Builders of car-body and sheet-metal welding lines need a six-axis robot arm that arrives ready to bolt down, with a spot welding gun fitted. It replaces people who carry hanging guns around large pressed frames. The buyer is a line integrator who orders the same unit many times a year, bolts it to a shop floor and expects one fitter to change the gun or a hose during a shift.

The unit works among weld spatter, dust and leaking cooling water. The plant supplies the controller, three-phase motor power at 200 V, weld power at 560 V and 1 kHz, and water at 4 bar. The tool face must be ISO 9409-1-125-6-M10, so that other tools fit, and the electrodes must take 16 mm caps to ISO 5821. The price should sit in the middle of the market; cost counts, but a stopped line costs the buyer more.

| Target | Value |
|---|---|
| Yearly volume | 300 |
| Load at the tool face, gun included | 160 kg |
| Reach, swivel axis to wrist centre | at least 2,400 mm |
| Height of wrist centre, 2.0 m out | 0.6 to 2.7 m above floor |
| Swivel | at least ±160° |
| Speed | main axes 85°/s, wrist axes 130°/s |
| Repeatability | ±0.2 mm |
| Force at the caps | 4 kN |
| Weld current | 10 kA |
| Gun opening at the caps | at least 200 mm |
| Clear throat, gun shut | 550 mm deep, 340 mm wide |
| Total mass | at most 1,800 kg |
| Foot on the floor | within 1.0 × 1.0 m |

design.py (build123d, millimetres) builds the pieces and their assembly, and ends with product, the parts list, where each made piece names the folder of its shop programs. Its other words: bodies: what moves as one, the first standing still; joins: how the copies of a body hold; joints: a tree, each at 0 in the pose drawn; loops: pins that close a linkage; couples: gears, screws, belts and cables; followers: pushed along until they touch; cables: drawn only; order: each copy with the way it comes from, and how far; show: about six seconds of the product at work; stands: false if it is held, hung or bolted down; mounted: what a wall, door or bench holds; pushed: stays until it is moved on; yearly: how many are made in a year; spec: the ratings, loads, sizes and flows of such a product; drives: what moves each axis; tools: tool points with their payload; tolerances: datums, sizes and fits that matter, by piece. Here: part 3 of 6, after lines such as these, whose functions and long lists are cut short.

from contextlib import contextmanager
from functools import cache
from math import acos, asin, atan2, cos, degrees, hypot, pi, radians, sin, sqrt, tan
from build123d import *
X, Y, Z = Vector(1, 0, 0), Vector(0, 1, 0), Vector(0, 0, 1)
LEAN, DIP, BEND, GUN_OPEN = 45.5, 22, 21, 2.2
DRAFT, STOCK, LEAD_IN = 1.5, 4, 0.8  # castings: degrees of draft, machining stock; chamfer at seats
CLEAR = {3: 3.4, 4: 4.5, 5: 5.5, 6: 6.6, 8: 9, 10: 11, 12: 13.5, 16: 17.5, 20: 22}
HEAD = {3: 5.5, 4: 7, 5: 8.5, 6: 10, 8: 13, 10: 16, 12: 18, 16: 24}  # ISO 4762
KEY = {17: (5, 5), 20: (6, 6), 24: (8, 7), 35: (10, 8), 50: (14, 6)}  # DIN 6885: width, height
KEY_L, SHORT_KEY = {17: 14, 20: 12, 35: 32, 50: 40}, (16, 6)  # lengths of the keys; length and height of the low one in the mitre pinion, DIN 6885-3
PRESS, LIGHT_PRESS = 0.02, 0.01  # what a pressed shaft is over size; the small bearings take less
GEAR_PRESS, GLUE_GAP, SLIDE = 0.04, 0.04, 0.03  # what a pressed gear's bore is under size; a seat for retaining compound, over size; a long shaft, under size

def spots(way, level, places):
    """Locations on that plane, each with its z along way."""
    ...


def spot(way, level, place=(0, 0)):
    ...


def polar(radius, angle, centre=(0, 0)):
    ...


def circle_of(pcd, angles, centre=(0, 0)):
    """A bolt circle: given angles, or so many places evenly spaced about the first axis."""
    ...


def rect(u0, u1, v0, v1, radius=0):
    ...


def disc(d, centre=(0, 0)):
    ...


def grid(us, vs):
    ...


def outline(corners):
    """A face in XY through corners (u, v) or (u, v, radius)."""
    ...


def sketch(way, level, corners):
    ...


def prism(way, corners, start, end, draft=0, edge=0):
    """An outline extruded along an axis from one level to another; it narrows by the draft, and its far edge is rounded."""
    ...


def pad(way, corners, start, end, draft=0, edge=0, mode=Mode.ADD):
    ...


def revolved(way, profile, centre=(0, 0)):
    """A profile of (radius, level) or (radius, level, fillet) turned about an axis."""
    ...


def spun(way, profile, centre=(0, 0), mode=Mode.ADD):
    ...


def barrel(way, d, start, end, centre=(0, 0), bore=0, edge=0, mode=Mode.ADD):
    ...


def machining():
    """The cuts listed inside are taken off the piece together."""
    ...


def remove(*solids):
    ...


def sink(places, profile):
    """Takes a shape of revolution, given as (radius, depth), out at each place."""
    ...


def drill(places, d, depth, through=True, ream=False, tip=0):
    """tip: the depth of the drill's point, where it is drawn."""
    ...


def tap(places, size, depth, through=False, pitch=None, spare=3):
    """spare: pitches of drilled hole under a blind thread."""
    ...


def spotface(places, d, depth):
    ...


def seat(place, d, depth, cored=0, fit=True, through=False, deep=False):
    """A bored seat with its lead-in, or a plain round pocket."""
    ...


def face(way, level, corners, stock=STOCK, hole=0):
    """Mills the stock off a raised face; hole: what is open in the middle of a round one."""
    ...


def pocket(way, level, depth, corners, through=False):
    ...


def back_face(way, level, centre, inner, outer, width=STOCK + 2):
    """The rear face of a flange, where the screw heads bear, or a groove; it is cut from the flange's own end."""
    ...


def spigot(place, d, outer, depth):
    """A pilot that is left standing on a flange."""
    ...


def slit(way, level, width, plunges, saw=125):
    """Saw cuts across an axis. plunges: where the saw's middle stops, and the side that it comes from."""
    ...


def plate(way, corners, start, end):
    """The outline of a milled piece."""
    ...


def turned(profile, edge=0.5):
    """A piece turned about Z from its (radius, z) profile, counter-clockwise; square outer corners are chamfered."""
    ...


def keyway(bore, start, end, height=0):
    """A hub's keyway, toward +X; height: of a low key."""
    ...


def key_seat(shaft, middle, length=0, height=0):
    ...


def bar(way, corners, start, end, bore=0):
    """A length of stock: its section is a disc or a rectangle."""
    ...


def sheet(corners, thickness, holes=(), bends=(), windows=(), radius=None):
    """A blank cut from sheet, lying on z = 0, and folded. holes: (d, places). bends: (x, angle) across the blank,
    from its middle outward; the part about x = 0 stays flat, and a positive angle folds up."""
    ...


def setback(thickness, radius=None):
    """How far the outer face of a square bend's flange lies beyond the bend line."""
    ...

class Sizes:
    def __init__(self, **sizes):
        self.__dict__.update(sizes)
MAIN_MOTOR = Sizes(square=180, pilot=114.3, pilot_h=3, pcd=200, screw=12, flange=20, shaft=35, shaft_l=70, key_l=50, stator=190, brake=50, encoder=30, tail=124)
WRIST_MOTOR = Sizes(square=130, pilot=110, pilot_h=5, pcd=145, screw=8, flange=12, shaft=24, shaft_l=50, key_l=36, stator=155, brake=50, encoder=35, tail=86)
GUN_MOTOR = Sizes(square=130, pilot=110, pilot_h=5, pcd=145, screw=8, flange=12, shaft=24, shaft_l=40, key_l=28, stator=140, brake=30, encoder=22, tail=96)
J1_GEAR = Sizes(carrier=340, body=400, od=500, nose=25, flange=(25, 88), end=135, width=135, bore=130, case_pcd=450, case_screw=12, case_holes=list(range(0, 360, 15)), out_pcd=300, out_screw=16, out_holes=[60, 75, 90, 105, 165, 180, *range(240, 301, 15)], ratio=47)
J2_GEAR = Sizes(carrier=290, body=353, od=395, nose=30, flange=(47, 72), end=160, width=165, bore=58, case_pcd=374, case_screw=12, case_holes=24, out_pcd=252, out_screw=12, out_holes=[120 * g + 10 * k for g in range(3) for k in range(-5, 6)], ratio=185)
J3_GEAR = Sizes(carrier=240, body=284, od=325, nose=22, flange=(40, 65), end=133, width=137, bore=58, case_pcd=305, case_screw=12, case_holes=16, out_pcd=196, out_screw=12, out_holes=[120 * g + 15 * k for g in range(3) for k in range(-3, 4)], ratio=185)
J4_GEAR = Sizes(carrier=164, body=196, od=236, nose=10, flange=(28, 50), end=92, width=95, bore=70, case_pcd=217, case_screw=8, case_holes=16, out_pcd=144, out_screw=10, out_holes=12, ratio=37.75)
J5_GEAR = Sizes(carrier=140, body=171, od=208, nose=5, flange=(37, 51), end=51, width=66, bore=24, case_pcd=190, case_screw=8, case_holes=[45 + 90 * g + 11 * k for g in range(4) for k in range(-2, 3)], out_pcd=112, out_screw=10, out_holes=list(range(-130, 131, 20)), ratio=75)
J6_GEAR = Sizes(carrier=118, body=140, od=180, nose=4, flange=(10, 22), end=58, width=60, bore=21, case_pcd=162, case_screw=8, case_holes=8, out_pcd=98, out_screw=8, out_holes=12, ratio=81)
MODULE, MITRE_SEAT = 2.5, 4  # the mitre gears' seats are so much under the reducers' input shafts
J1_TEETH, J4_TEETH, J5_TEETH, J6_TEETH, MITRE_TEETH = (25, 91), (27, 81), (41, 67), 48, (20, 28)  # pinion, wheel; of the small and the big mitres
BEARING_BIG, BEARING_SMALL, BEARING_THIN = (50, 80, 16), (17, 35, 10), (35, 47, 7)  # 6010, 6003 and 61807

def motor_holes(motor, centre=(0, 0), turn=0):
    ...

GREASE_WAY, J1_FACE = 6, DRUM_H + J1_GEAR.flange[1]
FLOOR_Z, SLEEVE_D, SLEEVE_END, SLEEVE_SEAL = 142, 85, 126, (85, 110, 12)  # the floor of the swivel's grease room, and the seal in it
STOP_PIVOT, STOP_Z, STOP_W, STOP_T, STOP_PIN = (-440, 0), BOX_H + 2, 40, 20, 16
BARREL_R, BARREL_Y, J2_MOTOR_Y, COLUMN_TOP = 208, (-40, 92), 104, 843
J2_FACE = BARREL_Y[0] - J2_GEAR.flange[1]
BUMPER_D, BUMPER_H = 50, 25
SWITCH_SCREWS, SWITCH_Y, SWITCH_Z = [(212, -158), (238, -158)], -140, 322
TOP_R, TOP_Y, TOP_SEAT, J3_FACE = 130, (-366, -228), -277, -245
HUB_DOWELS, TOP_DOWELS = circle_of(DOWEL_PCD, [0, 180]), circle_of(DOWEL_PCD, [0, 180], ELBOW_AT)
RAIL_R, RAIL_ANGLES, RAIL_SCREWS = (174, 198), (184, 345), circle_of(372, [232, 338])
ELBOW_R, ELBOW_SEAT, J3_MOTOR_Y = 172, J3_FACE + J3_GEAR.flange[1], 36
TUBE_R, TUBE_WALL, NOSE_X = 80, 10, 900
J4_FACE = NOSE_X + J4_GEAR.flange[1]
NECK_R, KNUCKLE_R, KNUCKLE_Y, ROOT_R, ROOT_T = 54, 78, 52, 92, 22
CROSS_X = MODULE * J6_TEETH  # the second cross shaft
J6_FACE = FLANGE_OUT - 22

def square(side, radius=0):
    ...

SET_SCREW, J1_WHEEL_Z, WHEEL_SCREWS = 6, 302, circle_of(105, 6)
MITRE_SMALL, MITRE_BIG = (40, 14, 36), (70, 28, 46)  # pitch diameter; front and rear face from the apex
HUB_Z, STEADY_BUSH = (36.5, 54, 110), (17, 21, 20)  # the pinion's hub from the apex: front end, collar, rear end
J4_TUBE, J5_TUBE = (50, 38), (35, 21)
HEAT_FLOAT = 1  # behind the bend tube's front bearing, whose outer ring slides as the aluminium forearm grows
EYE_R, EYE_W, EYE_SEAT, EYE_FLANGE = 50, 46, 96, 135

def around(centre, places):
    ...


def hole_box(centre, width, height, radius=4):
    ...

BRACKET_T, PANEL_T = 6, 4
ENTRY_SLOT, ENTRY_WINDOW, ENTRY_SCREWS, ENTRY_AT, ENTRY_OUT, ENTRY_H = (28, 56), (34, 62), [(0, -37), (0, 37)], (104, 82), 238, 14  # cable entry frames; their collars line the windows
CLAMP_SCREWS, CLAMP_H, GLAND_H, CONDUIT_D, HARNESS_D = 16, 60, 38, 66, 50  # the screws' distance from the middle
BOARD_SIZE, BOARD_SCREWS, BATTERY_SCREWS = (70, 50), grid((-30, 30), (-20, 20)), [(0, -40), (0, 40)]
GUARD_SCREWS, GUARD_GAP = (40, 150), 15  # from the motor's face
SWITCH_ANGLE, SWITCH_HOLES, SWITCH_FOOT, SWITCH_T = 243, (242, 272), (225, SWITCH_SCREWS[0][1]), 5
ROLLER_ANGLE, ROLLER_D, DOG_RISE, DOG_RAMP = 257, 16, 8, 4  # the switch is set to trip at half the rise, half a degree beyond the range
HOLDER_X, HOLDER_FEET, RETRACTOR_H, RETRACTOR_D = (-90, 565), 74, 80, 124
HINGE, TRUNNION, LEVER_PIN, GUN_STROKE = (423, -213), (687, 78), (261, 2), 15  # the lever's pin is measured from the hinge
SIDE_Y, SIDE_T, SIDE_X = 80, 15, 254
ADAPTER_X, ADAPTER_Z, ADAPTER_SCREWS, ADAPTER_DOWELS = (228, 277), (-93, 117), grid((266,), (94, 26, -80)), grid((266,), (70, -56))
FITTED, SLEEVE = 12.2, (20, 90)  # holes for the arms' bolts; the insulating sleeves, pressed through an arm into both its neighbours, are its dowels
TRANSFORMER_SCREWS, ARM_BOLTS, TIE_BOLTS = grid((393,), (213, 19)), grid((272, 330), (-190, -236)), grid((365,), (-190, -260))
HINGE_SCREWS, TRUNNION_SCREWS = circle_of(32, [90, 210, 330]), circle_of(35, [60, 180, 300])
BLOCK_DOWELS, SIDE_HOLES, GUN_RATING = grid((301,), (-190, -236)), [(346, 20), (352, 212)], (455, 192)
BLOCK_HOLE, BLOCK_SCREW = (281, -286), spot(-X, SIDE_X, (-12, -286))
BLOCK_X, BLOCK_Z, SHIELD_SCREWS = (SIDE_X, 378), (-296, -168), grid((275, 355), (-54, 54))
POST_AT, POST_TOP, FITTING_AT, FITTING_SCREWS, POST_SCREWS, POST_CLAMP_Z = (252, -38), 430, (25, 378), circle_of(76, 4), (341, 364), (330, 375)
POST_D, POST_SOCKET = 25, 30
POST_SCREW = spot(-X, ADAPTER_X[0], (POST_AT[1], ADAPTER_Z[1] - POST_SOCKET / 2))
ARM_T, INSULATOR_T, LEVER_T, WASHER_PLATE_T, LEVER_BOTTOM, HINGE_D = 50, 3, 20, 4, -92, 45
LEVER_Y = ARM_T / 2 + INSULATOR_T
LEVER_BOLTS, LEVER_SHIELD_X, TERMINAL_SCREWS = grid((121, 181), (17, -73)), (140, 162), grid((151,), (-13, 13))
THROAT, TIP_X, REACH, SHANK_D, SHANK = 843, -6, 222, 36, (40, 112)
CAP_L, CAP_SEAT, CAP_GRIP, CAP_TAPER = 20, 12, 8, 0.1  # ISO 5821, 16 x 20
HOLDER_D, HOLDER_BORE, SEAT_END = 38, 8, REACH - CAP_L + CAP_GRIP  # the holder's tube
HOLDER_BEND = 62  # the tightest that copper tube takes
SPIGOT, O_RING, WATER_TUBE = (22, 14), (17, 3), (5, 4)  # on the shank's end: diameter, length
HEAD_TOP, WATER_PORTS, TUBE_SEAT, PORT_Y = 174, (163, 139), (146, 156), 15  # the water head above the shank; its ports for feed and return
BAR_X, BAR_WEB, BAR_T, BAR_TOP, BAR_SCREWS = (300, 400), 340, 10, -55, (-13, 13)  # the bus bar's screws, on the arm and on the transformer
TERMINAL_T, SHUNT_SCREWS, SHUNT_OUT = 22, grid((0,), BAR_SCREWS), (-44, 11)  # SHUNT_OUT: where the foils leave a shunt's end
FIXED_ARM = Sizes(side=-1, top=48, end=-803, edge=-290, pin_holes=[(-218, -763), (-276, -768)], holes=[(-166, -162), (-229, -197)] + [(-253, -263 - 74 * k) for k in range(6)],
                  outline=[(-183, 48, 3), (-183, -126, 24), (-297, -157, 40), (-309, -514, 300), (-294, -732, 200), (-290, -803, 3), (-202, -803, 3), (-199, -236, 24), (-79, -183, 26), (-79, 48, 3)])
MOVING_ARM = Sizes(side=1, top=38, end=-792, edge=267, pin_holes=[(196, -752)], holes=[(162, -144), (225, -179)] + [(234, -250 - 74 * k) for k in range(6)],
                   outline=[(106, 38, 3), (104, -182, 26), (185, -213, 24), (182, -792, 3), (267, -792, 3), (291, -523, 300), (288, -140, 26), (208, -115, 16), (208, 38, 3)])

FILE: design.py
@cache
def make_spacer_block():
    """Between the fixed arm and a side plate. Its dowels carry the arm's moment, so their holes are reamed through block and plate together, and the two stay a pair."""
    half = (SIDE_Y - LEVER_Y) / 2
    with BuildPart() as part:
        bar(Z, rect(*BLOCK_X, -half, half), *BLOCK_Z)
        with machining():
            drill(spots(-Y, -half, ARM_BOLTS), SLEEVE[0], 2 * half, ream=True)
            drill(spots(-Y, -half, BLOCK_DOWELS), 8 - PRESS, 2 * half, ream=True)
            drill([spot(-Y, -half, BLOCK_HOLE)], 10, 12, through=False)
            tap([BLOCK_SCREW], 8, 14)
            drill(spots(-Y, -half, TIE_BOLTS), CLEAR[10], 2 * half)
            tap(spots(-Z, BLOCK_Z[0], [(x, 0) for x, _ in SHIELD_SCREWS[::2]]), 6, 13)
    return part.part


def holder_x(arm):
    return TIP_X + arm.side * REACH


def arm_clamp_screws(arm):
    return [(arm.edge - arm.side * 16, arm.end + z) for z in (16, 54)]


def arm_ports(arm):
    return [(holder_x(arm), z - THROAT) for z in WATER_PORTS]


def gun_arm(arm, bolts, terminal):
    """The electrode holder's shank is clamped in a slit socket; above it sits the water head, so that no water touches the aluminium."""
    half, x, depth = ARM_T / 2, holder_x(arm), HEAD_TOP - THROAT - arm.end
    recess = sorted((arm.edge + arm.side * 16, arm.edge - arm.side * 29))
    with BuildPart() as part:
        plate(Y, arm.outline, -half, half)
        drill(spots(-Z, arm.end, [(x, 0)]), SHANK_D, depth, through=False, ream=True)
        slit(Y, 0, 2, [((x + arm.side * 48, arm.end - 17), -Z), ((arm.edge + arm.side * 23, arm.end + 18), X * arm.side)])
        with machining():
            for at in arm.holes:
                seat(spot(-Y, -half, at), 54, ARM_T, fit=False, through=True)
            pocket(-Y, -half, 6, rect(*recess, arm.end - 12, arm.end + 72, 9))
            drill(spots(-Y, -half, bolts), SLEEVE[0], ARM_T, ream=True)
            drill(spots(-Y, 6 - half, arm_clamp_screws(arm)), CLEAR[10], half - 6, through=False)
            tap(spots(-Y, 0, arm_clamp_screws(arm)), 10, half, through=True)
            drill(spots(Y, half, arm_ports(arm)), 19, half - PORT_Y + 3)
            drill(spots(-Y, -half, arm.pin_holes), 8, 14, through=False)
            tap(spots(Z, arm.top, terminal), 10, 20)
    return part.part


def from_hinge(places):
    return [(u - HINGE[0], v - HINGE[1]) for u, v in places]


def make_fixed_arm():
    return gun_arm(FIXED_ARM, from_hinge(ARM_BOLTS), grid((BAR_X[0] - HINGE[0],), BAR_SCREWS))


def make_moving_arm():
    return gun_arm(MOVING_ARM, LEVER_BOLTS, TERMINAL_SCREWS)


@cache
def make_lever():
    (x, z), r = LEVER_PIN, 31
    corners = [(-40, -40, 38), (20, -40, 30), (92, LEVER_BOTTOM, 20), (214, LEVER_BOTTOM, 14), (244, z - r - 4, 20), (x + r, z - r, r - 3), (x + r, z + r, r - 3), (90, 40, 200), (-40, 40, 38)]
    with BuildPart() as part:
        sheet(corners, LEVER_T, holes=[(46, [(0, 0)])])
        with machining():
            seat(spot(Z, LEVER_T), HINGE_D + 5, LEVER_T, cored=44, through=True)
            drill(spots(Z, LEVER_T, [LEVER_PIN]), 20, LEVER_T, ream=True)
            drill(spots(Z, LEVER_T, LEVER_BOLTS), SLEEVE[0], LEVER_T, ream=True)
            tap(spots(-Y, LEVER_BOTTOM, [(u, LEVER_T / 2) for u in LEVER_SHIELD_X]), 6, 13)
    return part.part


def bolt_plate(bolts, margin, thickness, hole=SLEEVE[0] + 0.4, window=()):
    (u0, v0), (u1, v1) = map(min, zip(*bolts)), map(max, zip(*bolts))
    with BuildPart() as part:
        sheet(rect(u0 - margin[0], u1 + margin[0], v0 - margin[1], v1 + margin[1], 6), thickness, holes=[(hole, bolts)] + [(d, [((u0 + u1) / 2, (v0 + v1) / 2)]) for d in window])
    return part.part


@cache
def make_arm_insulator():
    return bolt_plate(ARM_BOLTS, (18, 20), INSULATOR_T)


@cache
def make_lever_insulator():
    return bolt_plate(LEVER_BOLTS, (18, 16), INSULATOR_T)


@cache
def make_washer_plate():
    return bolt_plate(LEVER_BOLTS, (25, 16), WASHER_PLATE_T, 12.5, window=[38])

def make_hinge_pin():
    half = [(0, -SIDE_Y - SIDE_T), (8.99, -SIDE_Y - SIDE_T), (8.99, -SIDE_Y), (HINGE_D / 2 - 0.025, -SIDE_Y), (HINGE_D / 2 - 0.025, 0.1 - LEVER_Y), (28, 0.1 - LEVER_Y)]
    with BuildPart() as part:
        turned(half + [(r, -z) for r, z in half[::-1]])
        with machining():
            for way in (Z, -Z):
                tap(spots(way, way.Z * SIDE_Y, HINGE_SCREWS), 6, 12)
    return part.part


@cache
def make_trunnion():
    with BuildPart() as part:
        turned([(0, -SIDE_T - 16), (9.98, -SIDE_T - 16), (9.98, 0), (24, 0), (24, 8), (0, 8)])
        drill(spots(Z, 8, TRUNNION_SCREWS), CLEAR[6], 8)
    return part.part


def make_lever_pin():
    length = 2 * (LEVER_Y + LEVER_T) - 0.2
    with BuildPart() as part:
        turned([(0, -length), (9.99, -length), (9.99, 0), (15, 0), (15, 5), (0, 5)])
        tap(spots(-Z, -length, [(0, 0)]), 8, 17)
    return part.part


ROD_END = Sizes(bore=20, ball=35, ball_w=25, head=50, head_w=18, stud=78, thread=47, neck=51)  # M20 x 1.5; neck: from the pin to the ram


@cache
def make_pin_spacer():
    length = LEVER_Y - ROD_END.ball_w / 2
    with BuildPart() as part:
        turned([(10.05, 0), (16, 0), (16, length), (10.05, length)])
    return part.part


def holder_way(top, end):
    """The centre line of a holder: down the shank, round the bend and along the horn."""
    r = HOLDER_BEND
    return Wire([Edge.make_line((0, 0, top), (0, 0, r)), Edge.make_tangent_arc((0, 0, r), -Z, (r, 0, 0)), Edge.make_line((r, 0, 0), (end, 0, 0))])


def bent_tube(outside, bore, top, end):
    sweep(sketch(Z, top, Face(Wire.make_circle(outside / 2), [Wire.make_circle(bore / 2)])), holder_way(top, end))


HORN_R, SEAT_R = 8.3, (CAP_SEAT - CAP_TAPER * CAP_GRIP + PRESS) / 2
HORN = [(SEAT_R, SEAT_END), (SEAT_R + CAP_TAPER * (CAP_GRIP + 2) / 2, SEAT_END - CAP_GRIP - 2), (HORN_R, SEAT_END - CAP_GRIP - 2), (HOLDER_D / 2, HOLDER_BEND + 3)]  # radius, x


@cache
def make_electrode_holder():
    """A thick tube, bent soft, hardened and then tapered; the shank lies along Z, the horn along X."""
    (spigot_d, spigot_l), (low, high) = SPIGOT, SHANK
    with BuildPart() as part:
        bent_tube(HOLDER_D, HOLDER_BORE, high + spigot_l, SEAT_END)
        with machining():
            remove(revolved(X, HORN + [(HOLDER_D / 2 + 1, HORN[-1][1]), (HOLDER_D / 2 + 1, SEAT_END)]))
            spigot(spot(Z, high + spigot_l), spigot_d - 0.04, HOLDER_D + 2, spigot_l)
            spigot(spot(Z, high), SHANK_D - 0.04, SHANK_D + 18, high - low)
            back_face(Z, high + spigot_l / 2 + 2, (0, 0), spigot_d - 1.6 * O_RING[1], spigot_d + 2, width=4)
    return part.part


@cache
def make_water_head():
    """Feed and return are kept apart by the water tube, which is pressed into the seat between the two ports."""
    r, socket, seat_r, low = (SHANK_D - GLUE_GAP) / 2, (SPIGOT[0] + 0.05) / 2, WATER_TUBE[0] / 2, SHANK[1]
    floor = low + SPIGOT[1] + 1
    with BuildPart() as part:
        turned([(socket, low), (r, low), (r, HEAD_TOP), (0, HEAD_TOP), (0, floor), (socket, floor)], edge=1)
        with machining():
            drill([spot(-Z, floor)], HOLDER_BORE + 2, TUBE_SEAT[0] - floor - 3, through=False, tip=1.8)
            drill([spot(-Z, TUBE_SEAT[0] - 3)], 2 * seat_r, WATER_PORTS[0] - TUBE_SEAT[0] + 3, through=False, ream=True)
            spotface(spots(Y, r, [(0, z) for z in WATER_PORTS]), 19, r - PORT_Y)
            tap(spots(Y, PORT_Y, [(0, z) for z in WATER_PORTS]), 10, 11, pitch=1)
    return part.part


def make_bus_bar():
    """On its web; x points up from the web's middle."""
    half = (BAR_TOP - HINGE[1] - FIXED_ARM.top) / 2
    radius = 1.5 * BAR_T
    back = setback(BAR_T, radius)
    bend = half - back
    upper, lower = bend - back + BAR_X[1] - BAR_WEB, -bend + back - BAR_WEB - BAR_T + BAR_X[0]
    with BuildPart() as part:
        sheet(rect(lower - 18, upper + 20, -25, 25, 3), BAR_T, bends=[(bend, 90), (-bend, -90)], holes=[(CLEAR[10], grid((lower, upper), BAR_SCREWS))], radius=radius)
    return part.part


def make_terminal_block():
    top = MOVING_ARM.top + TERMINAL_T
    with BuildPart() as part:
        bar(X, rect(-25, 25, MOVING_ARM.top, top), 110, 204)
        drill(spots(Z, top, TERMINAL_SCREWS), CLEAR[10], TERMINAL_T)
    return part.part


def shield(closed, notch, tips, bend, holes):
    """It is pushed round the arm, from its closed end. tips: where its two prongs end."""
    near, far = [[(notch, 29, 4), (tip, 29, 3), (tip, 70, 8), (closed, 70, 8)] for tip in tips]
    with BuildPart() as part:
        sheet([(u, -v, r) for u, v, r in near[::-1]] + far, 3, bends=[(bend, 32)], holes=[(CLEAR[6], holes)])
    return part.part


def make_fixed_shield():
    return shield(440, 350, (182, 262), 398, SHIELD_SCREWS)


def make_moving_shield():
    return shield(24, 100, (268, 268), 226, grid(LEVER_SHIELD_X, (-LEVER_Y - LEVER_T / 2, LEVER_Y + LEVER_T / 2)))


def make_post():
    with BuildPart() as part:
        bar(Z, disc(POST_D), ADAPTER_Z[1] - POST_SOCKET, POST_TOP)
        tap([spot(-X, -POST_D / 2, (0, POST_SCREW.position.Z))], 8, POST_D, through=True)
    return part.part


def make_post_plate():
    with BuildPart() as part:
        sheet(rect(POST_AT[1] - 25, FITTING_AT[0] + 50, POST_CLAMP_Z[0] - 5, FITTING_AT[1] + 40, 6), BRACKET_T, holes=[(56, [FITTING_AT]), (CLEAR[5], around(FITTING_AT, FITTING_SCREWS)), (CLEAR[6], grid(POST_AT[1:], POST_SCREWS))])
    return part.part


# The actuator, about its trunnions; z points from the lever's pin to the motor.
def lever_pin(opening):
    x, z = LEVER_PIN
    return polar(hypot(x, z), degrees(atan2(z, x)) + opening, HINGE)


def ram_reach(opening):
    return hypot(*(a - b for a, b in zip(TRUNNION, lever_pin(opening))))


RAM_D, RAM_L, HOUSING_Z, HEAD_Z, RIB_X, RIB_PLUGS = 70, 227, (-83, 170), (122, 160), 76, (133, 49)  # the plugs close the grease ways
BUSH_L, WIPER, SCREW_BEARING, ROLLER_NUT = 40, (80, 7), (20, 52, 28), (45, 54, 68)  # the nut: body, its length, flange
RAM_Z = ROD_END.neck - ram_reach(GUN_OPEN)
RAM_RANGE = [ram_reach(GUN_OPEN) - ram_reach(opening) for opening in (0, GUN_STROKE)]
OVERTRAVEL = 6  # of the ram past shut: 19 at the caps, for their wear and the arms' bending
SCREW_D, SCREW_BEARING_Z, NUT_SCREWS, TRUNNION_Y = 21, 78, circle_of(57, 6), SIDE_Y - 0.2
RAM_FLOOR, RAM_BUFFER, BUFFER_STROKE = RAM_L - 140, (29, 10), 4  # the screw's tip meets a buffer on the floor of the ram's bore: diameter, height
GUIDE_X, GUIDE_AT, GUIDE_R = -56, RAM_L - 9, HEAD[8] / 2 + 0.1  # a screw's head on the ram runs in a covered slot
GUIDE_Z = (RAM_Z + GUIDE_AT + RAM_RANGE[0] - OVERTRAVEL - GUIDE_R, RAM_Z + GUIDE_AT + RAM_RANGE[1] + BUFFER_STROKE + GUIDE_R)
SLOT_COVER_T, BREATHER_AT = 4, (0, sum(GUIDE_Z) / 2)  # the room behind the ram breathes through a filter in the slot's cover
GUIDE_COVER, GUIDE_SCREWS = rect(-15, 15, GUIDE_Z[0] - 16, GUIDE_Z[1] + 16, 5), grid((0,), (GUIDE_Z[0] - 9, GUIDE_Z[1] + 9))


@cache
def actuator_skin():
    (low, high), (under, over), half = HOUSING_Z, HEAD_Z, GUN_MOTOR.square / 2 + 1
    head = [(-half, -half), (half - 16, -half), (RIB_X, 26 - half), (RIB_X, half - 26), (half - 16, half), (-half, half)]
    with BuildPart() as part:
        spun(Z, [(0, low - STOCK), (47, low - STOCK), (47, -32, 2), (52, -28, 3), (52, under), (0, under)])
        pad(Z, [(u, v, 4) for u, v in head], under, over)
        pad(Z, square(2 * half - 2, 10), over, high + STOCK)
        pad(Y, [(30, low + 4), (52, low + 4, 4), (RIB_X, -26, 10), (RIB_X, under), (30, under)], -10, 10)
        pad(Z, rect(-17, 17, -half, half), 0, under)
        barrel(Y, 72, -half - 4, half + 4)
        barrel(Y, 52, -TRUNNION_Y - STOCK, TRUNNION_Y + STOCK)
        pad(X, GUIDE_COVER, -30, GUIDE_X - STOCK)
    return part.part


@cache
def actuator_room():
    low, high = HOUSING_Z
    above, bush_end = SCREW_BEARING_Z + SCREW_BEARING[2], low + WIPER[1] + BUSH_L
    with BuildPart() as part:
        spun(Z, [(0, low - 45), (34, low - 45), (34, bush_end - 8), (37.5, bush_end + 2), (37.5, SCREW_BEARING_Z - 3, 3), (22, SCREW_BEARING_Z - 1), (22, above + 4), (42, above + 26, 6), (42, high + 45), (0, high + 45)])
    return part.part


def make_actuator_housing():
    low, high = HOUSING_Z
    with BuildPart() as part:
        add(actuator_skin())
        add(actuator_room(), mode=Mode.SUBTRACT)
        with machining():
            face(-Z, low, disc(98), hole=64)
            seat(spot(-Z, low), *WIPER, cored=66)
            seat(spot(-Z, low + WIPER[1]), RAM_D + 5, BUSH_L, cored=66)
            seat(spot(-Z, SCREW_BEARING_Z - 4), SCREW_BEARING[1] + GLUE_GAP, SCREW_BEARING[2] + 4, cored=44, fit=False, deep=True)
            face(Z, high, square(GUN_MOTOR.square + 4))
            seat(spot(Z, high), GUN_MOTOR.pilot + 0.05, 6, cored=80)
            tap(spots(Z, high, motor_holes(GUN_MOTOR)), GUN_MOTOR.screw, 20)
            for way in (Y, -Y):
                face(way, way.Y * TRUNNION_Y, disc(56))
                seat(spot(way, way.Y * TRUNNION_Y), 23, 18)
            face(-X, GUIDE_X, rect(-17, 17, GUIDE_Z[0] - 18, GUIDE_Z[1] + 18))
            pocket(-X, GUIDE_X, -GUIDE_X - RAM_D / 2, rect(-GUIDE_R, GUIDE_R, *GUIDE_Z, GUIDE_R - 0.05), through=True)
            tap(spots(-X, GUIDE_X, GUIDE_SCREWS), 5, 10)
            tap(spots(X, RIB_X, grid((0,), RIB_PLUGS)), 8, 14)
            drill(spots(X, RIB_X - 14, grid((0,), RIB_PLUGS)), 5, 26)
    return part.part


def make_slot_cover():
    with BuildPart() as part:
        sheet(GUIDE_COVER, SLOT_COVER_T, holes=[(CLEAR[5], GUIDE_SCREWS)])
        tap([spot(-Z, 0, BREATHER_AT)], 10, SLOT_COVER_T, through=True, pitch=1)
    return part.part


GUIDE_SCREW = spot(-X, 1 - RAM_D / 2, (0, GUIDE_AT))


def make_ram():
    """Its guide screw keeps it from turning; the opening stroke ends on the buffer in its bore, the closing stroke on the caps."""
    r, socket, floor = RAM_D / 2 - 0.04, ROLLER_NUT[0] / 2 + 0.04, RAM_L - ROLLER_NUT[1] - 3
    with BuildPart() as part:
        turned([(0, 0), (r, 0), (r, RAM_L), (socket, RAM_L), (socket, floor), (15, floor), (15, RAM_FLOOR), (0, RAM_FLOOR)], edge=1)
        with machining():
            tap(spots(Z, RAM_L, NUT_SCREWS), 5, 13)
            tap(spots(-Z, 0, [(0, 0)]), 20, 31, pitch=1.5)
            spotface([GUIDE_SCREW * Pos(0, 0, 1)], 15, 1)
            tap([GUIDE_SCREW], 8, 12, through=True)
            drill([spot(-Y, -r, (0, 19))], 4, 8, through=False)
    return part.part

# ---------------------------------------------------------------- bought: standard parts
HEX_KEY, NUT = {3: 2.5, 4: 3, 5: 4, 6: 5, 8: 6, 10: 8, 12: 10, 16: 14}, {10: (16, 8.4), 12: (18, 10.8), 20: (30, 10)}  # nuts: across flats, height
WASHER = {6: (6.6, 22, 2), 8: (8.4, 24, 2), 10: (10.5, 20, 2), 12: (13, 24, 2.5), 20: (21, 37, 3)}
SERRATED = {6: (6.4, 11, 0.7), 8: (8.4, 15, 0.8)}  # DIN 6798 A, pressed flat


def hexagon(across_flats):
    return circle_of(across_flats / cos(pi / 6), list(range(0, 360, 60)))


def shank(d, length):
    tip = min(0.6, 0.12 * d)
    return [(0, -length), (d / 2 - tip, -length), (d / 2, tip - length), (d / 2, 0)]


@cache
def ring(bore, outside, height):
    with BuildPart() as part:
        barrel(Z, outside, 0, height, bore=bore)
    return part.part


@cache
def make_screw(d, length):
    with BuildPart() as part:
        spun(Z, shank(d, length) + [(HEAD[d] / 2, 0), (HEAD[d] / 2, 0.9 * d), (HEAD[d] / 2 - 0.09 * d, d), (0, d)])
        pad(Z, hexagon(HEX_KEY[d]), d, 0.45 * d, mode=Mode.SUBTRACT)
    return part.part


@cache
def make_button_screw():
    with BuildPart() as part:
        spun(Z, shank(8, 12) + [(7, 0), (7, 0.7), (5.6, 3.2, 5), (2.8, 4.4), (0, 4.4)])
        pad(Z, hexagon(4.8), 4.4, 1.8, mode=Mode.SUBTRACT)
    return part.part


@cache
def make_set_screw():
    with BuildPart() as part:
        spun(Z, shank(SET_SCREW, 10) + [(0, 0)])
        pad(Z, hexagon(3), 0, -3.9, mode=Mode.SUBTRACT)
    return part.part


@cache
def make_hexagon_bolt():
    with BuildPart() as part:
        pad(Z, hexagon(30), 0, 12.5)
        spun(Z, [(0, 0), (15, 0), (18, 2.4), (18, 10.1), (15, 12.5), (0, 12.5)], mode=Mode.INTERSECT)
        spun(Z, shank(20, 70) + [(0, 0)])
    return part.part


@cache
def make_nut(d):
    across, height = NUT[d]
    with BuildPart() as part:
        pad(Z, hexagon(across), 0, height)
        spun(Z, [(d / 2, 0), (across / 2, 0), (0.6 * across, 0.08 * across), (0.6 * across, height - 0.08 * across), (across / 2, height), (d / 2, height)], mode=Mode.INTERSECT)
    return part.part


@cache
def make_washer(d):
    return ring(*WASHER[d])


@cache
def make_dowel(d, length, thread=0):
    with BuildPart() as part:
        spun(Z, [(0, 0), (0.4 * d, 0), (d / 2, 0.1 * d), (d / 2, length - 0.1 * d), (0.4 * d, length), (0, length)])
        if thread:
            barrel(Z, thread, length, length - d, mode=Mode.SUBTRACT)
    return part.part


@cache
def make_diamond_pin(length, head, thread=0):
    """The round shank is pressed in. The head slides in on two lands, and is relieved along X, the line to the round fit that it works with."""
    shank_r, head_r, lead, land = (8 + LIGHT_PRESS) / 2, (8 - PRESS) / 2, 0.8, 1.2
    with BuildPart() as part:
        spun(Z, [(0, 0), (head_r - lead, 0), (head_r, lead), (head_r, head), (shank_r, head), (shank_r, length - lead), (shank_r - lead, length), (0, length)])
        for side in (1, -1):
            pad(Z, [(side * u, v) for u, v in ((3.2, 0), (land, 4), (5, 4), (5, -4), (land, -4))], 0, head, mode=Mode.SUBTRACT)
        if thread:
            barrel(Z, thread, length, length - 8, mode=Mode.SUBTRACT)
    return part.part


@cache
def make_stop_nut():
    with BuildPart() as part:
        pad(Z, hexagon(10), 0, 5.2)
        spun(Z, [(3, 0), (5, 0), (6, 0.8), (6, 4.4), (5, 5.2), (3, 5.2)], mode=Mode.INTERSECT)
        spun(Z, [(3, 5.2), (4.7, 5.2), (4.7, 6.3), (4, 7), (3, 7)])
    return part.part


def make_bearing_nut():  # KM 4
    with BuildPart() as part:
        spun(Z, [(10, 0), (13, 0), (16, 1.5), (16, 6), (10, 6)])
        remove(*[Rot(0, 0, a) * prism(Z, rect(14, 17, -2, 2), 0, 6) for a in range(0, 360, 90)])
    return part.part


@cache
def make_o_ring():
    with BuildPart() as part:
        Torus(sum(O_RING) / 2, O_RING[1] / 2)
    return part.part


def make_earth_terminal(stud, barrel_d):
    with BuildPart() as part:
        pad(Z, rect(-16, stud, -stud, stud, stud - 0.1), 0, 1)
        barrel(X, barrel_d, -13, -26, (0, barrel_d / 2 + 0.05))
        barrel(Z, stud + 0.4, 0, 1, mode=Mode.SUBTRACT)
    return part.part


def make_shoulder_screw():  # ISO 7379
    length = STOP_T + 0.25
    with BuildPart() as part:
        spun(Z, shank(12, 18) + [(STOP_PIN / 2, 0), (STOP_PIN / 2, length), (12, length), (12, length + 10), (11, length + 11), (0, length + 11)])
        pad(Z, hexagon(8), length + 11, length + 5, mode=Mode.SUBTRACT)
    return part.part


@cache
def make_rivet():  # ISO 8746
    with BuildPart() as part:
        spun(Z, shank(3, 6) + [(2.6, 0), (2.6, 1.9, 1.8), (0, 1.9)])
    return part.part


def make_shaft_seal(sizes):
    """Drawn free: the shaft presses its lip back. The lip looks toward +Z."""
    shaft, outside, width = sizes
    r, rim = shaft / 2, outside / 2
    with BuildPart() as part:
        spun(Z, [(r + 1, 0), (rim, 0), (rim, width), (rim - 2, width), (rim - 2, 2), (r + 3, 2), (r + 3, width - 1), (r + 1, width - 1), (r - 0.4, width - 2.5), (r + 1, width - 5)])
    return part.part


@cache
def make_key(shaft, length=0, height=0):
    width, height, length = KEY[shaft][0], height or KEY[shaft][1], length or KEY_L[shaft]
    with BuildPart() as part:
        pad(X, rect(-width / 2, width / 2, -length / 2, length / 2, width / 2), (shaft - 1.2 * height) / 2, (shaft + 0.8 * height) / 2)
    return part.part


@cache
def make_eye_bolt():
    with BuildPart() as part:
        spun(Z, shank(24, 36) + [(25, 0), (25, 7), (11, 17), (0, 17)])
        add(Pos(0, 0, 45) * Rot(90, 0, 0) * Rot(0, 0, 90) * Solid.make_torus(35, 10))
    return part.part


@cache
def make_plug():
    with BuildPart() as part:
        spun(Z, shank(12, 12) + [(8.5, 0), (8.5, 3), (0, 3)])
        pad(Z, hexagon(6), 3, -4, mode=Mode.SUBTRACT)
    return part.part


@cache
def make_nipple():  # DIN 71412 A; a ball closes its head
    with BuildPart() as part:
        spun(Z, [(1.25, -5.5), (2.4, -5.5), (3, -4.9), (3, 3), (2.45, 4.4), (2.45, 5.8), (3.25, 6.8), (3.25, 7.9), (1.6, 10.5), (1, 10.5), (1, 10), (0, 10), (0, 3), (1.25, 3)])
        pad(Z, [(v, u) for u, v in hexagon(7)], 0, 3)
        barrel(Z, 2.5, 0, 3, mode=Mode.SUBTRACT)
        with Locations((0, 0, 9.6)):
            Sphere(0.9)
    return part.part


@cache
def make_standoff():
    with BuildPart() as part:
        pad(Z, hexagon(5.5), 0, 10)
        spun(Z, shank(3, 6) + [(0, 0)])
        barrel(Z, 3, 10, 4, mode=Mode.SUBTRACT)
    return part.part


@cache
def bearing_ring(sizes, inner):
    bore, outside, width = sizes
    land, ball, play = bore / 2 + (outside - bore) * 0.16, outside / 2 - (outside - bore) * 0.11, 0 if inner else 0.04
    track = [(land + play, 0), (land + play, 0.2 * width - play), (ball + play, 0.2 * width - play), (ball + play, 0.8 * width + play), (land + play, 0.8 * width + play), (land + play, width)]
    side = bore / 2 if inner else outside / 2
    with BuildPart() as part:
        spun(Z, [(side, 0), *track, (side, width)])
    return part.part


def make_rod_end_body():
    e = ROD_END
    with BuildPart() as part:
        spun(Y, [(0, -e.head_w / 2), (e.head / 2, -e.head_w / 2, 3), (e.head / 2, e.head_w / 2, 3), (0, e.head_w / 2)])
        spun(Z, shank(20, e.stud)[:3] + [(10, e.thread - e.stud), (11.3, -21), (0, -21)])
        Sphere(e.ball / 2 + 0.03, mode=Mode.SUBTRACT)
    return part.part


def make_rod_end_ball():
    e = ROD_END
    with BuildPart() as part:
        Sphere(e.ball / 2)
        barrel(Y, e.head, -e.ball_w / 2, e.ball_w / 2, bore=e.bore, mode=Mode.INTERSECT)
    return part.part


# ---------------------------------------------------------------- bought: motors and reducers
def shaft_key(d, start, end):  # DIN 6885 A; both flanks bear in the hub's keyway
    width, height = KEY[d]
    pad(X, rect(-width / 2, width / 2, start, end, width / 2), 0, d / 2 + 0.4 * height)


def hub_bore(d, start, end, fit=0, key_height=0):
    """The keyed bore of a bought hub."""
    barrel(Z, d + fit, start, end, mode=Mode.SUBTRACT)
    keyway(d, start, end, key_height)


def motor_body(m, shrink=0):
    flat, corner = m.square / 2 - shrink, (m.pcd - HEAD[m.screw] - 4) / sqrt(2) - m.square / 2 - shrink
    return [(u * a, v * b, 4) for u, v, turn in ((1, 1, 1), (-1, 1, -1), (-1, -1, 1), (1, -1, -1)) for a, b in ((flat, corner), (corner, flat))[::turn]]


def insert(places, d, depth):
    """The tapped holes of a bought part."""
    sink(places, [(d / 2, 0), (d / 2, depth)])


def eye_holes(m):
    return spots(-Y, -m.square / 2, [(0, -depth) for depth in GUARD_SCREWS]) if m is MAIN_MOTOR else []


@cache
def make_stator(m):
    """Flange, housing, windings and power socket; the mounting face is z = 0."""
    half = m.square / 2
    with BuildPart() as part:
        pad(Z, square(m.square, 8), 0, -m.flange)
        barrel(Z, m.pilot, 0, m.pilot_h)
        pad(Z, motor_body(m), -m.flange, -m.stator)
        pad(Z, rect(half - 4, half + 20, -22, 22, 5), -m.stator + 4, -m.stator + 48)
        with machining():
            remove(*[Rot(0, 0, a) * prism(Z, rect(half - 3, half + 1, v - 3, v + 3), -m.flange - 14, 52 - m.stator) for a in (0, 90, 180, 270) for v in (-24, -12, 12, 24)])
            sink(spots(Z, 0, motor_holes(m)), [(CLEAR[m.screw] / 2, 0), (CLEAR[m.screw] / 2, m.flange)])
            insert(eye_holes(m), 8, 14)
            sink([spot(Z, m.pilot_h)], [(r, depth + m.pilot_h) for r, depth in [(m.shaft / 2 + 0.03, -m.pilot_h), (m.shaft / 2 + 0.03, 24), (0.3 * m.square + 0.5, 24), (0.3 * m.square + 0.5, m.stator - 20), (m.shaft / 2 + 0.03, m.stator - 20), (m.shaft / 2 + 0.03, m.stator)]])
    return part.part


@cache
def make_rotor(m):
    r, core, disc_z, end = m.shaft / 2, 0.3 * m.square, -m.stator - m.brake / 2, -m.stator - m.brake - m.encoder / 2
    with BuildPart() as part:
        spun(Z, [(0, end), (0.3 * m.tail, end), (0.3 * m.tail, end + 3), (r, end + 3), (r, disc_z - 4), (0.38 * m.tail, disc_z - 4), (0.38 * m.tail, disc_z + 4), (r, disc_z + 4),
                 (r, 20.1 - m.stator), (core, 20.1 - m.stator), (core, -24.1), (r, -24.1), (r, m.shaft_l - 1), (r - 1, m.shaft_l), (0, m.shaft_l)])
        shaft_key(m.shaft, m.shaft_l - 3 - m.key_l, m.shaft_l - 3)
    return part.part


@cache
def make_brake(m):
    r, middle = m.shaft / 2 + 0.5, -m.stator - m.brake / 2
    with BuildPart() as part:
        pad(Z, motor_body(m, 4), -m.stator, -m.stator - 0.6 * m.brake, edge=3)
        barrel(Z, m.tail, -m.stator, -m.stator - m.brake)
        barrel(Z, 2 * r, -m.stator, -m.stator - m.brake, mode=Mode.SUBTRACT)
        barrel(Z, 0.76 * m.tail + 1, middle - 4.3, middle + 4.3, mode=Mode.SUBTRACT)
    return part.part


@cache
def make_encoder(m):
    top = -m.stator - m.brake
    with BuildPart() as part:
        barrel(Z, m.tail - 2, top, top - m.encoder, edge=6)
        barrel(X, 18, 0, m.tail / 2 + 14, (0, top - m.encoder / 2))
        barrel(Z, 0.6 * m.tail + 4, top, top - m.encoder + 6, mode=Mode.SUBTRACT)
    return part.part


def main_bearings(g):
    """Their bore and outer radius, their width, and the depths at which they begin; the seal's radial width."""
    room = (g.body - g.carrier) / 2
    width = round(0.6 * room)
    return g.carrier / 2 - round(0.15 * room), g.carrier / 2 + round(0.55 * room), width, (g.nose + width, g.end - width - 3), round(0.35 * room)


def input_collar(g):
    """Where the input runs in the carrier's own bearing: radius, and depths from and to."""
    return g.bore / 2 + 5, 0.55 * g.width, 0.55 * g.width + 12


def make_reducer_case(g):
    """The carrier's output face is z = 0."""
    _, outer, width, depths, seal = main_bearings(g)
    land, (front, rear) = g.carrier / 2 + 0.5, g.flange
    holes = circle_of(g.case_pcd, g.case_holes)
    with BuildPart() as part:
        barrel(Z, g.body, -g.nose, -g.end, bore=2 * land)
        barrel(Z, g.od, -front, -rear, bore=2 * land)
        with machining():
            remove(revolved(Z, rect(0, land + seal, -g.nose, -g.nose - seal)), *[revolved(Z, rect(0, outer, -depth, -depth - width)) for depth in depths])
            sunk = [(10, 0), (10, 13), (CLEAR[12] / 2, 13)] if g is J1_GEAR else [(CLEAR[g.case_screw] / 2, 0)]
            sink(spots(Z, -front, holes), sunk + [(CLEAR[g.case_screw] / 2, rear - front)])
        if g is J1_GEAR:
            skin = revolved(Z, rect(g.od / 2 - 4, g.od / 2 + 1, -front - 12, 12 - rear))
            remove(*[Rot(0, 0, a) * (skin & prism(X, rect(-105, 105, -front - 14, 14 - rear, 10), 0, g.od)) for a in range(30, 390, 60)])
    return part.part


def make_reducer_carrier(g):
    inner, _, width, depths, _ = main_bearings(g)
    holes, (collar, start, end) = circle_of(g.out_pcd, g.out_holes), input_collar(g)
    with BuildPart() as part:
        barrel(Z, g.carrier, 0, -g.width)
        if g is J5_GEAR:
            barrel(Z, BEARING_BIG[1], 0, 5)
        with machining():
            remove(*[revolved(Z, rect(inner - 0.04, g.carrier, 0.05 - depth, -depth - width - 0.05)) for depth in depths])
            barrel_from = {J2_GEAR: -24, J3_GEAR: -24, J6_GEAR: -14}.get(g, 5)
            remove(revolved(Z, rect(0, g.bore / 2 + 0.03, barrel_from, -g.width)))
            if g in (J2_GEAR, J3_GEAR):
                sink(spots(Z, 0, HUB_DOWELS[:1]), [(4, 0), (4, 16)])
            else:
                remove(revolved(Z, rect(0, collar + 0.5, 0.05 - start, -end - 0.05)))
            if g is J5_GEAR:
                sink(spots(-Z, -g.width, holes), [(8.5, 0), (8.5, 11), (CLEAR[10] / 2, 11), (CLEAR[10] / 2, g.width)])
            else:
                sink(spots(Z, 0, holes), [(g.out_screw / 2, 0), (g.out_screw / 2, 2.2 * g.out_screw)])
    return part.part


@cache
def make_main_bearing(g):
    inner, outer, width, _, _ = main_bearings(g)
    return ring(2 * inner, 2 * outer, width)


def make_reducer_seal(g):
    """Drawn free: the carrier presses its lip back by a seventh."""
    seal = main_bearings(g)[-1]
    return ring(g.carrier - seal / 3, g.carrier + 1 + 2 * seal, seal)


def collar_on(g):
    collar, start, end = input_collar(g)
    barrel(Z, 2 * collar, -start, -end)


def make_swivel_input():
    g, top = J1_GEAR, J1_WHEEL_Z + 3 - J1_FACE
    with BuildPart() as part:
        barrel(Z, g.bore - 0.04, top, 5 - g.width)
        collar_on(g)
        barrel(Z, SLEEVE_D + 4, top, -g.width, mode=Mode.SUBTRACT)
        sink(spots(Z, top, WHEEL_SCREWS), [(4, 0), (4, 18)])
    return part.part


def input_gear(length):
    """On a main motor's shaft, with the motor's face at z = 0."""
    m = MAIN_MOTOR
    with BuildPart() as part:
        barrel(Z, 55, 8, length)
        hub_bore(m.shaft, 8, m.shaft_l + 2)
        sink([spot(Y, 27.5, (0, 17))], [(SET_SCREW / 2, 0), (SET_SCREW / 2, 12)])
    return part.part


def make_shoulder_input():
    return input_gear(J2_MOTOR_Y - J2_FACE - 30)


def make_elbow_input():
    return input_gear(J3_MOTOR_Y - J3_FACE - 30)


def make_roll_input():
    g, socket = J4_GEAR, NOSE_X - J4_FACE + 1
    with BuildPart() as part:
        barrel(Z, g.bore - 0.04, -4, -g.width - 8)
        collar_on(g)
        barrel(Z, J4_TUBE[1] + 2, 0, socket, mode=Mode.SUBTRACT)
        barrel(Z, BEARING_THIN[1] + SLIDE, 0, -4 - BEARING_THIN[2] - HEAT_FLOAT, mode=Mode.SUBTRACT)
        hub_bore(J4_TUBE[0], socket, -g.width - 8, 0.08)
    return part.part


def input_shaft(g, start, mitre_at, mitre_l):
    """It ends in the keyed seat of a mitre gear, with a shoulder for its thrust."""
    with BuildPart() as part:
        barrel(Z, g.bore, start, mitre_at + mitre_l)
        barrel(Z, g.bore - MITRE_SEAT + LIGHT_PRESS, mitre_at + mitre_l, mitre_at)
        collar_on(g)
        shaft_key(g.bore - MITRE_SEAT, *sorted((mitre_at + (3 if mitre_l > 0 else -3), mitre_at + mitre_l * 0.85)))
    return part.part


def make_bend_input():
    return input_shaft(J5_GEAR, 2 - J5_GEAR.width, KNUCKLE_Y - MITRE_BIG[1], MITRE_BIG[1] - MITRE_BIG[2])


def make_flange_input():
    return input_shaft(J6_GEAR, -16, CROSS_X + MITRE_SMALL[1] - J6_FACE, MITRE_SMALL[2] - MITRE_SMALL[1])


def mitre_gear(sizes, count, width, hub, backlash=0.12):
    """The apex of its cone is the origin, the hub points along +Z. The flanks are involutes on the back cone; a tooth points along +X."""
    pitch, front, _ = sizes
    r, module, cone = pitch / 2, pitch / count, pitch / sqrt(2)
    base_r, toe = cone * cos(radians(20)), 1 - width / cone
    rim = lambda height, k=1: (k * (r + height / sqrt(2)), k * (r - height / sqrt(2)))
    spun(Z, [(0, front), (toe * pitch - front, front), rim(module, toe), rim(module), rim(-2 * module), *hub, (0, hub[-1][1])])
    involute = lambda radius: tan(acos(base_r / radius)) - acos(base_r / radius)
    half = lambda radius: degrees((pi * module / 2 + backlash) / 2 / cone - involute(cone) + involute(radius))
    low = max(base_r, cone - module)
    flank = [polar(radius, half(radius)) for radius in (low, cone + 0.1 * module, cone + 1.2 * module)]
    other, root = [(u, -v) for u, v in flank], [polar(cone - 1.25 * module, side * half(low)) for side in (1, -1)]
    gap = Wire([Edge.make_three_point_arc(*flank), Edge.make_line(flank[2], other[2]), Edge.make_three_point_arc(*other[::-1]), *Wire.make_polygon([other[0], *root[::-1], flank[0]], close=False).edges()])
    heel = Plane((0, 0, pitch), x_dir=X - Z, z_dir=X + Z) * gap
    cutter = Solid.make_loft([heel.transform_geometry(Matrix([[k, 0, 0, 0], [0, k, 0, 0], [0, 0, k, 0]])) for k in (toe - 0.04, 1.04)], ruled=True)
    remove(*[Rot(0, 0, 360 * (k + 0.5) / count) * cutter for k in range(count)])


@cache
def make_small_mitre():
    with BuildPart() as part:
        mitre_gear(MITRE_SMALL, MITRE_TEETH[0], 9, [(14, 22.8), (14, MITRE_SMALL[2] - 1), (10.5, MITRE_SMALL[2] - 1), (10.5, MITRE_SMALL[2])])
        hub_bore(BEARING_SMALL[0], 0, MITRE_SMALL[2])
    return part.part


def big_mitre(bore, hub, rear, key_height=0):
    with BuildPart() as part:
        mitre_gear(MITRE_BIG, MITRE_TEETH[1], 12, [(hub / 2, 38.5), (hub / 2, rear)])
        hub_bore(bore, 0, rear, -PRESS, key_height)
    return part.part


def make_mitre_pinion():
    return big_mitre(J5_TUBE[0], 56, HUB_Z[1], SHORT_KEY[1])


def make_mitre_wheel():
    return big_mitre(J5_GEAR.bore - MITRE_SEAT, 44, MITRE_BIG[2])


@cache
def make_steady_bush():
    r, outer, length = STEADY_BUSH[0] / 2 + 0.015, (STEADY_BUSH[1] - GLUE_GAP) / 2, STEADY_BUSH[2]
    with BuildPart() as part:
        spun(Z, [(r + 1, 0), (outer, 0), (outer, length), (r + 1, length), (r, length - 1), (r, 1)])
    return part.part


def coupling(outside, length, motor, far_bore, depth):
    """Keyed on a motor's shaft and held by a set screw, with the motor's face at z = 0; the keyed driven shaft slides in."""
    with BuildPart() as part:
        barrel(Z, outside, 8, 8 + length)
        hub_bore(motor.shaft, 8, motor.shaft_l + 1)
        hub_bore(far_bore, 8 + length - depth, 8 + length, 0.08)
        sink([spot(Y, outside / 2, (0, 17))], [(SET_SCREW / 2, 0), (SET_SCREW / 2, outside / 2)])
    return part.part


def make_wrist_coupling():
    return coupling(44, 70, WRIST_MOTOR, BEARING_SMALL[0], 26)


def make_gun_coupling():
    return coupling(44, 49, GUN_MOTOR, SCREW_BEARING[0], 15.5)


BEARING_NUT_Z, SCREW_END = SCREW_BEARING_Z + SCREW_BEARING[2], HOUSING_Z[1] - GUN_MOTOR.shaft_l - 2
SCREW_KEY = SCREW_END - 7

def make_roller_screw():
    seated, journal, r = SCREW_BEARING_Z, (SCREW_BEARING[0] + LIGHT_PRESS) / 2, SCREW_D / 2
    with BuildPart() as part:
        spun(Z, [(0, -73), (r, -73), (r, seated - 4), (14, seated - 4), (14, seated), (journal, seated), (journal, BEARING_NUT_Z - 1), (10, BEARING_NUT_Z - 1), (10, SCREW_END), (0, SCREW_END)])
        key_seat(SCREW_BEARING[0], SCREW_KEY)
    return part.part


def make_roller_nut():
    body, length, flange = ROLLER_NUT
    with BuildPart() as part:
        barrel(Z, body, -length, 0, bore=SCREW_D + 0.1)
        barrel(Z, flange, 0, 10, bore=SCREW_D + 0.1)
        sink(spots(Z, 10, NUT_SCREWS), [(CLEAR[5] / 2, 0), (CLEAR[5] / 2, 10)])
    return part.part


def make_wiper():
    """Drawn free: the ram presses its lip back."""
    r, (outside, width) = RAM_D / 2, WIPER
    with BuildPart() as part:
        spun(Z, [(r - 0.4, -3), (r + 0.8, -3), (r + 2.5, 0), (outside / 2, 0), (outside / 2, width), (r + 1.5, width), (r + 1, 0)])
    return part.part


def make_ram_buffer():
    with BuildPart() as part:
        barrel(Z, RAM_BUFFER[0], 0, RAM_BUFFER[1], edge=1)
    return part.part


def make_breather():
    with BuildPart() as part:
        pad(Z, hexagon(14), 0, 5)
        spun(Z, shank(10, 6) + [(6, 0), (6, 7, 1.5), (0, 7)])
        barrel(Z, 7, -6, 5, mode=Mode.SUBTRACT)
        sink(spots(Z, 7, circle_of(4.4, 6)), [(0.8, 0), (0.8, 2)])
    return part.part


# ---------------------------------------------------------------- bought: gas spring, transformer and fittings
SPRING_D, SPRING_L, SPRING_RANGE, SPRING_STUD = 130, 345, (625, 780), 25  # range: from pin to pin
PISTON_Z = SPRING_RANGE[1] - EYE_FLANGE - SPRING_L + 60


def spring_end():
    """The boss and stud that screw into an eye, with the eye's pin at z = 0."""
    return [(r, EYE_SEAT + z) for r, z in shank(24, SPRING_STUD)] + [(20, EYE_SEAT), (20, EYE_FLANGE + 0.5)]


def make_spring_cylinder():
    """From the upper pin toward the lower one."""
    r, end, top = SPRING_D / 2, EYE_FLANGE + SPRING_L, EYE_FLANGE + 0.5
    floor = SPRING_RANGE[0] - PISTON_Z - 30
    with BuildPart() as part:
        spun(Z, spring_end() + [(r - 6, top), (r - 6, top + 12), (r, top + 12, 3), (r, end, 4), (25.05, end), (25.05, end - 60), (52, end - 60), (52, floor), (0, floor)])
    return part.part


def make_spring_rod():
    with BuildPart() as part:
        spun(Z, spring_end() + [(25, EYE_FLANGE + 0.5), (25, PISTON_Z), (51.95, PISTON_Z), (51.95, PISTON_Z + 30), (0, PISTON_Z + 30)])
    return part.part


SHUNT_PAD = Location(Plane((460, 0, -14), x_dir=Z, z_dir=X))
TRANSFORMER_HOLES = [p for way in (Y, -Y) for p in spots(way, way.Y * SIDE_Y, TRANSFORMER_SCREWS)] + spots(-Z, BAR_TOP, grid(BAR_X[1:], BAR_SCREWS)) + [SHUNT_PAD * p for p in spots(Z, 0, SHUNT_SCREWS)]
TRANSFORMER_PORTS, PORT_Z = [(318, -14), (326, 14), (348, 0), (437, 10), (475, 10), (400, -20), (439, -20)], 300


def make_transformer():
    with BuildPart() as part:
        pad(Y, [(296, -40, 6), (446, -40, 6), (446, 176), (548, 176, 6), (548, 228, 6), (296, 232, 6)], -70, 70)
        for at in TRANSFORMER_SCREWS:
            barrel(Y, 30, -SIDE_Y, SIDE_Y, at)
        pad(Z, rect(BAR_X[1] - 22, BAR_X[1] + 22, -25, 25), -40, BAR_TOP)
        add(SHUNT_PAD * prism(Z, rect(-20, 20, -25, 25), 0, -14))
        for at in TRANSFORMER_PORTS:
            barrel(Z, 22, 220, PORT_Z, at, edge=3)
        insert(TRANSFORMER_HOLES, 10, 20)
    return part.part


@cache
def make_shunt_end():
    """The foils are press-welded to a solid palm, which is bolted flat."""
    with BuildPart() as part:
        pad(Y, [(20, 0), (20, BAR_T), (-16, BAR_T, 4), (-26, 2 * SHUNT_OUT[1], 4), (SHUNT_OUT[0], 2 * SHUNT_OUT[1]), (SHUNT_OUT[0], 0)], -25, 25)
        sink(spots(Z, BAR_T, SHUNT_SCREWS), [(CLEAR[10] / 2, 0), (CLEAR[10] / 2, BAR_T)])
    return part.part


@cache
def make_electrode_cap():  # ISO 5821, 16 x 20
    floor = (CAP_SEAT - 10 * CAP_TAPER) / 2
    with BuildPart() as part:
        spun(Z, [(CAP_SEAT / 2, 0), (8, 0), (8, CAP_L - 6, 6), (3, CAP_L), (0, CAP_L), (0, 12), (floor, 10)])
    return part.part


@cache
def make_water_tube():
    """It leads the water in under the cap; that comes back round the tube."""
    with BuildPart() as part:
        bent_tube(WATER_TUBE[0] + 2 * PRESS, WATER_TUBE[1], TUBE_SEAT[1], SEAT_END - 1)
    return part.part


ELBOW_UP, ELBOW_OUT, ELBOW_HEXAGON = 22, 20, (14, 15)  # the hexagon stands out of the arm's face for a spanner


@cache
def make_hose_elbow():
    """Its body swivels on the thread; the hose comes from +X."""
    with BuildPart() as part:
        pad(Z, hexagon(ELBOW_HEXAGON[0]), 0, ELBOW_HEXAGON[1])
        spun(Z, shank(10, 7) + [(6.5, 0), (6.5, ELBOW_UP + 7, 3), (0, ELBOW_UP + 7)])
        barrel(X, 12, 0, ELBOW_OUT, (0, ELBOW_UP))
        barrel(Z, 7, -7, ELBOW_UP + 4, mode=Mode.SUBTRACT)
        barrel(X, 6.5, 0, ELBOW_OUT, (0, ELBOW_UP), mode=Mode.SUBTRACT)
    return part.part


@cache
def make_bumper():
    with BuildPart() as part:
        spun(Z, shank(10, 13) + [(BUMPER_D / 2, 0), (BUMPER_D / 2, BUMPER_H, 3), (0, BUMPER_H)])
    return part.part


CLAMP_HOLES = spots(-Z, 0, grid((-CLAMP_SCREWS, CLAMP_SCREWS), (0,)))


@cache
def make_clamp(bore, height):
    """Stands on z = 0; the conduit runs along Y."""
    r = bore / 2 + (12 if bore > HARNESS_D else 8)
    with BuildPart() as part:
        pad(Y, [(-27, 0), (27, 0), (r, height - r / 2, 6), (r, height + r, r - 12), (-r, height + r, r - 12), (-r, height - r / 2, 6)], -19, 19)
        barrel(Y, bore + 1, -19, 19, (0, height), mode=Mode.SUBTRACT)
        insert(CLAMP_HOLES, 8, 14)
    return part.part


@cache
def make_clamp_latch():
    r = CONDUIT_D / 2 + 12
    with BuildPart() as part:
        pad(Y, rect(-12, 12, CLAMP_H + r, CLAMP_H + r + 2), -13, 13)
        pad(Y, rect(-36, 40, CLAMP_H + r + 2, CLAMP_H + r + 7, 2), -13, 13)
    return part.part


@cache
def make_wear_ring():
    r = CONDUIT_D / 2
    with BuildPart() as part:
        spun(Z, [(r, -24), (r + 6, -24, 3), (r + 22, 0, 26), (r + 6, 24, 3), (r, 24)])
    return part.part


def make_retractor_tube():
    """About the unit's axis."""
    with BuildPart() as part:
        barrel(X, RETRACTOR_D, HOLDER_X[0] + 25, HOLDER_X[1] - 25, bore=RETRACTOR_D - 8)
    return part.part


@cache
def make_retractor_end():
    with BuildPart() as part:
        spun(X, [(38, -25), (58, -25, 4), (RETRACTOR_D / 2 + 4, -8, 4), (RETRACTOR_D / 2 + 4, 25), (38, 25)])
        pad(X, [(-50, -RETRACTOR_H), (50, -RETRACTOR_H), (58, -30), (34, -44), (-34, -44), (-58, -30)], -12, 25)
        pad(Z, rect(-12, 12, -HOLDER_FEET - 10, HOLDER_FEET + 10, 5), -RETRACTOR_H, 8 - RETRACTOR_H)
        insert(spots(Z, 8 - RETRACTOR_H, grid((0,), (-HOLDER_FEET, HOLDER_FEET))), CLEAR[6], 8)
    return part.part


PINCH_SCREWS = grid((32,), POST_SCREWS)
FITTING_HOLES, POST_CLAMP_HOLES = spots(-Z, 0, FITTING_SCREWS), spots(-X, -25, grid((0,), POST_SCREWS))


def make_conduit_fitting():
    with BuildPart() as part:
        spun(Z, [(28, 0), (48, 0), (48, 30, 3), (44, 32), (44, 58), (50, 60, 3), (50, 90, 8), (CONDUIT_D / 2 + 0.5, 90), (CONDUIT_D / 2 + 0.5, 30), (28, 30)])
        insert(FITTING_HOLES, 5, 14)
    return part.part


def make_post_clamp():
    with BuildPart() as part:
        pad(Z, rect(-25, 48, -24, 24, 4), *POST_CLAMP_Z)
        barrel(Z, POST_D, *POST_CLAMP_Z, mode=Mode.SUBTRACT)
        pad(Z, rect(0, 48, -1, 1), *POST_CLAMP_Z, mode=Mode.SUBTRACT)
        insert(spots(-Y, -24, PINCH_SCREWS), CLEAR[6], 24)
        insert(spots(-Y, 1, PINCH_SCREWS), 6, 23)
        insert(POST_CLAMP_HOLES, 6, 11)
    return part.part


@cache
def make_cable_entry():
    with BuildPart() as part:
        pad(Z, hole_box((0, 0), 46, 92, 12), 0, ENTRY_H, edge=4)
        pad(Z, hole_box((0, 0), *[side - 0.6 for side in ENTRY_WINDOW], 8), 0, -BRACKET_T)
        pad(Z, hole_box((0, 0), *ENTRY_SLOT, 8), -BRACKET_T, ENTRY_H, mode=Mode.SUBTRACT)
        insert(spots(Z, ENTRY_H, ENTRY_SCREWS), CLEAR[5], ENTRY_H)
    return part.part


@cache
def make_connector(size):
    """Panel housing with its hood plugged on; the cable leaves toward +Y."""
    half = size.flange / 2 - 10.5
    with BuildPart() as part:
        pad(Z, hole_box((0, 0), 43, size.flange, 3), 0, 5)
        pad(Z, hole_box((0, 0), 43, 2 * half + 1, 5), 5, 29)
        pad(X, [(-half, 29), (half, 29), (half, 84, 8), (16 - half, 84, 8), (-half, 56, 6)], -21, 21)
        pad(Z, hole_box((0, 0), 52, 20, 4), 14, 44)
        barrel(Y, 26, half - 6, half + 18, (0, 62), edge=3)
        insert(spots(Z, 5, size.screws), CLEAR[4], 5)
    return part.part


def make_battery():
    with BuildPart() as part:
        pad(Z, hole_box((0, 0), 36, 92, 4), 0, 3)
        pad(Z, hole_box((0, 0), 36, 62, 4), 3, 24, edge=3)
        insert(spots(Z, 3, BATTERY_SCREWS), CLEAR[4], 3)
    return part.part


SWITCH_INSERTS, SWITCH_PIVOT = spots(-Y, SWITCH_Y, [(r, 0) for r in SWITCH_HOLES]), (228, 0)


def switch_shaft(play, mode):
    r, end = 4 + play, SWITCH_Y + 14
    spun(Y, [(0, end - play), (r + 2, end - play), (r + 2, end + 4 + play), (r, end + 4 + play), (r, SWITCH_Y + 34), (0, SWITCH_Y + 34)], SWITCH_PIVOT, mode)


def make_limit_switch():
    """With x measured from the shoulder's axis."""
    with BuildPart() as part:
        pad(Y, [(216, -12, 3), (226, -21, 3), (284, -21, 3), (284, 21, 3), (226, 21, 3), (216, 12, 3)], SWITCH_Y, SWITCH_Y + 30)
        switch_shaft(0.04, Mode.SUBTRACT)
        insert(SWITCH_INSERTS, 5, 12)
    return part.part


def make_switch_lever():
    """Its roller runs on the edge of the dog rail."""
    roller = polar(RAIL_R[1] + ROLLER_D / 2 + 0.02, ROLLER_ANGLE - SWITCH_ANGLE)
    reach = Vector(*roller) - Vector(*SWITCH_PIVOT)
    with BuildPart() as part:
        switch_shaft(0, Mode.ADD)
        pad(Y, Pos(*SWITCH_PIVOT) * Rot(0, 0, degrees(atan2(reach.Y, reach.X))) * outline(rect(-6, reach.length + 6, -6, 6, 6)), SWITCH_Y + 32, SWITCH_Y + 37)
        barrel(Y, ROLLER_D, SWITCH_Y + 37, SWITCH_Y + 50, roller)
    return part.part


# ---------------------------------------------------------------- assembly: where each copy stands, on which body, in which order
AT, BODIES, JOINS, STEPS = {}, {"base": []}, [], [[]]


def frame(origin, x, z):
    return Location(Plane(origin, x_dir=x, z_dir=z))


def heading(place, way=Z):
    return (place * Location(Vector(way))).position - place.position
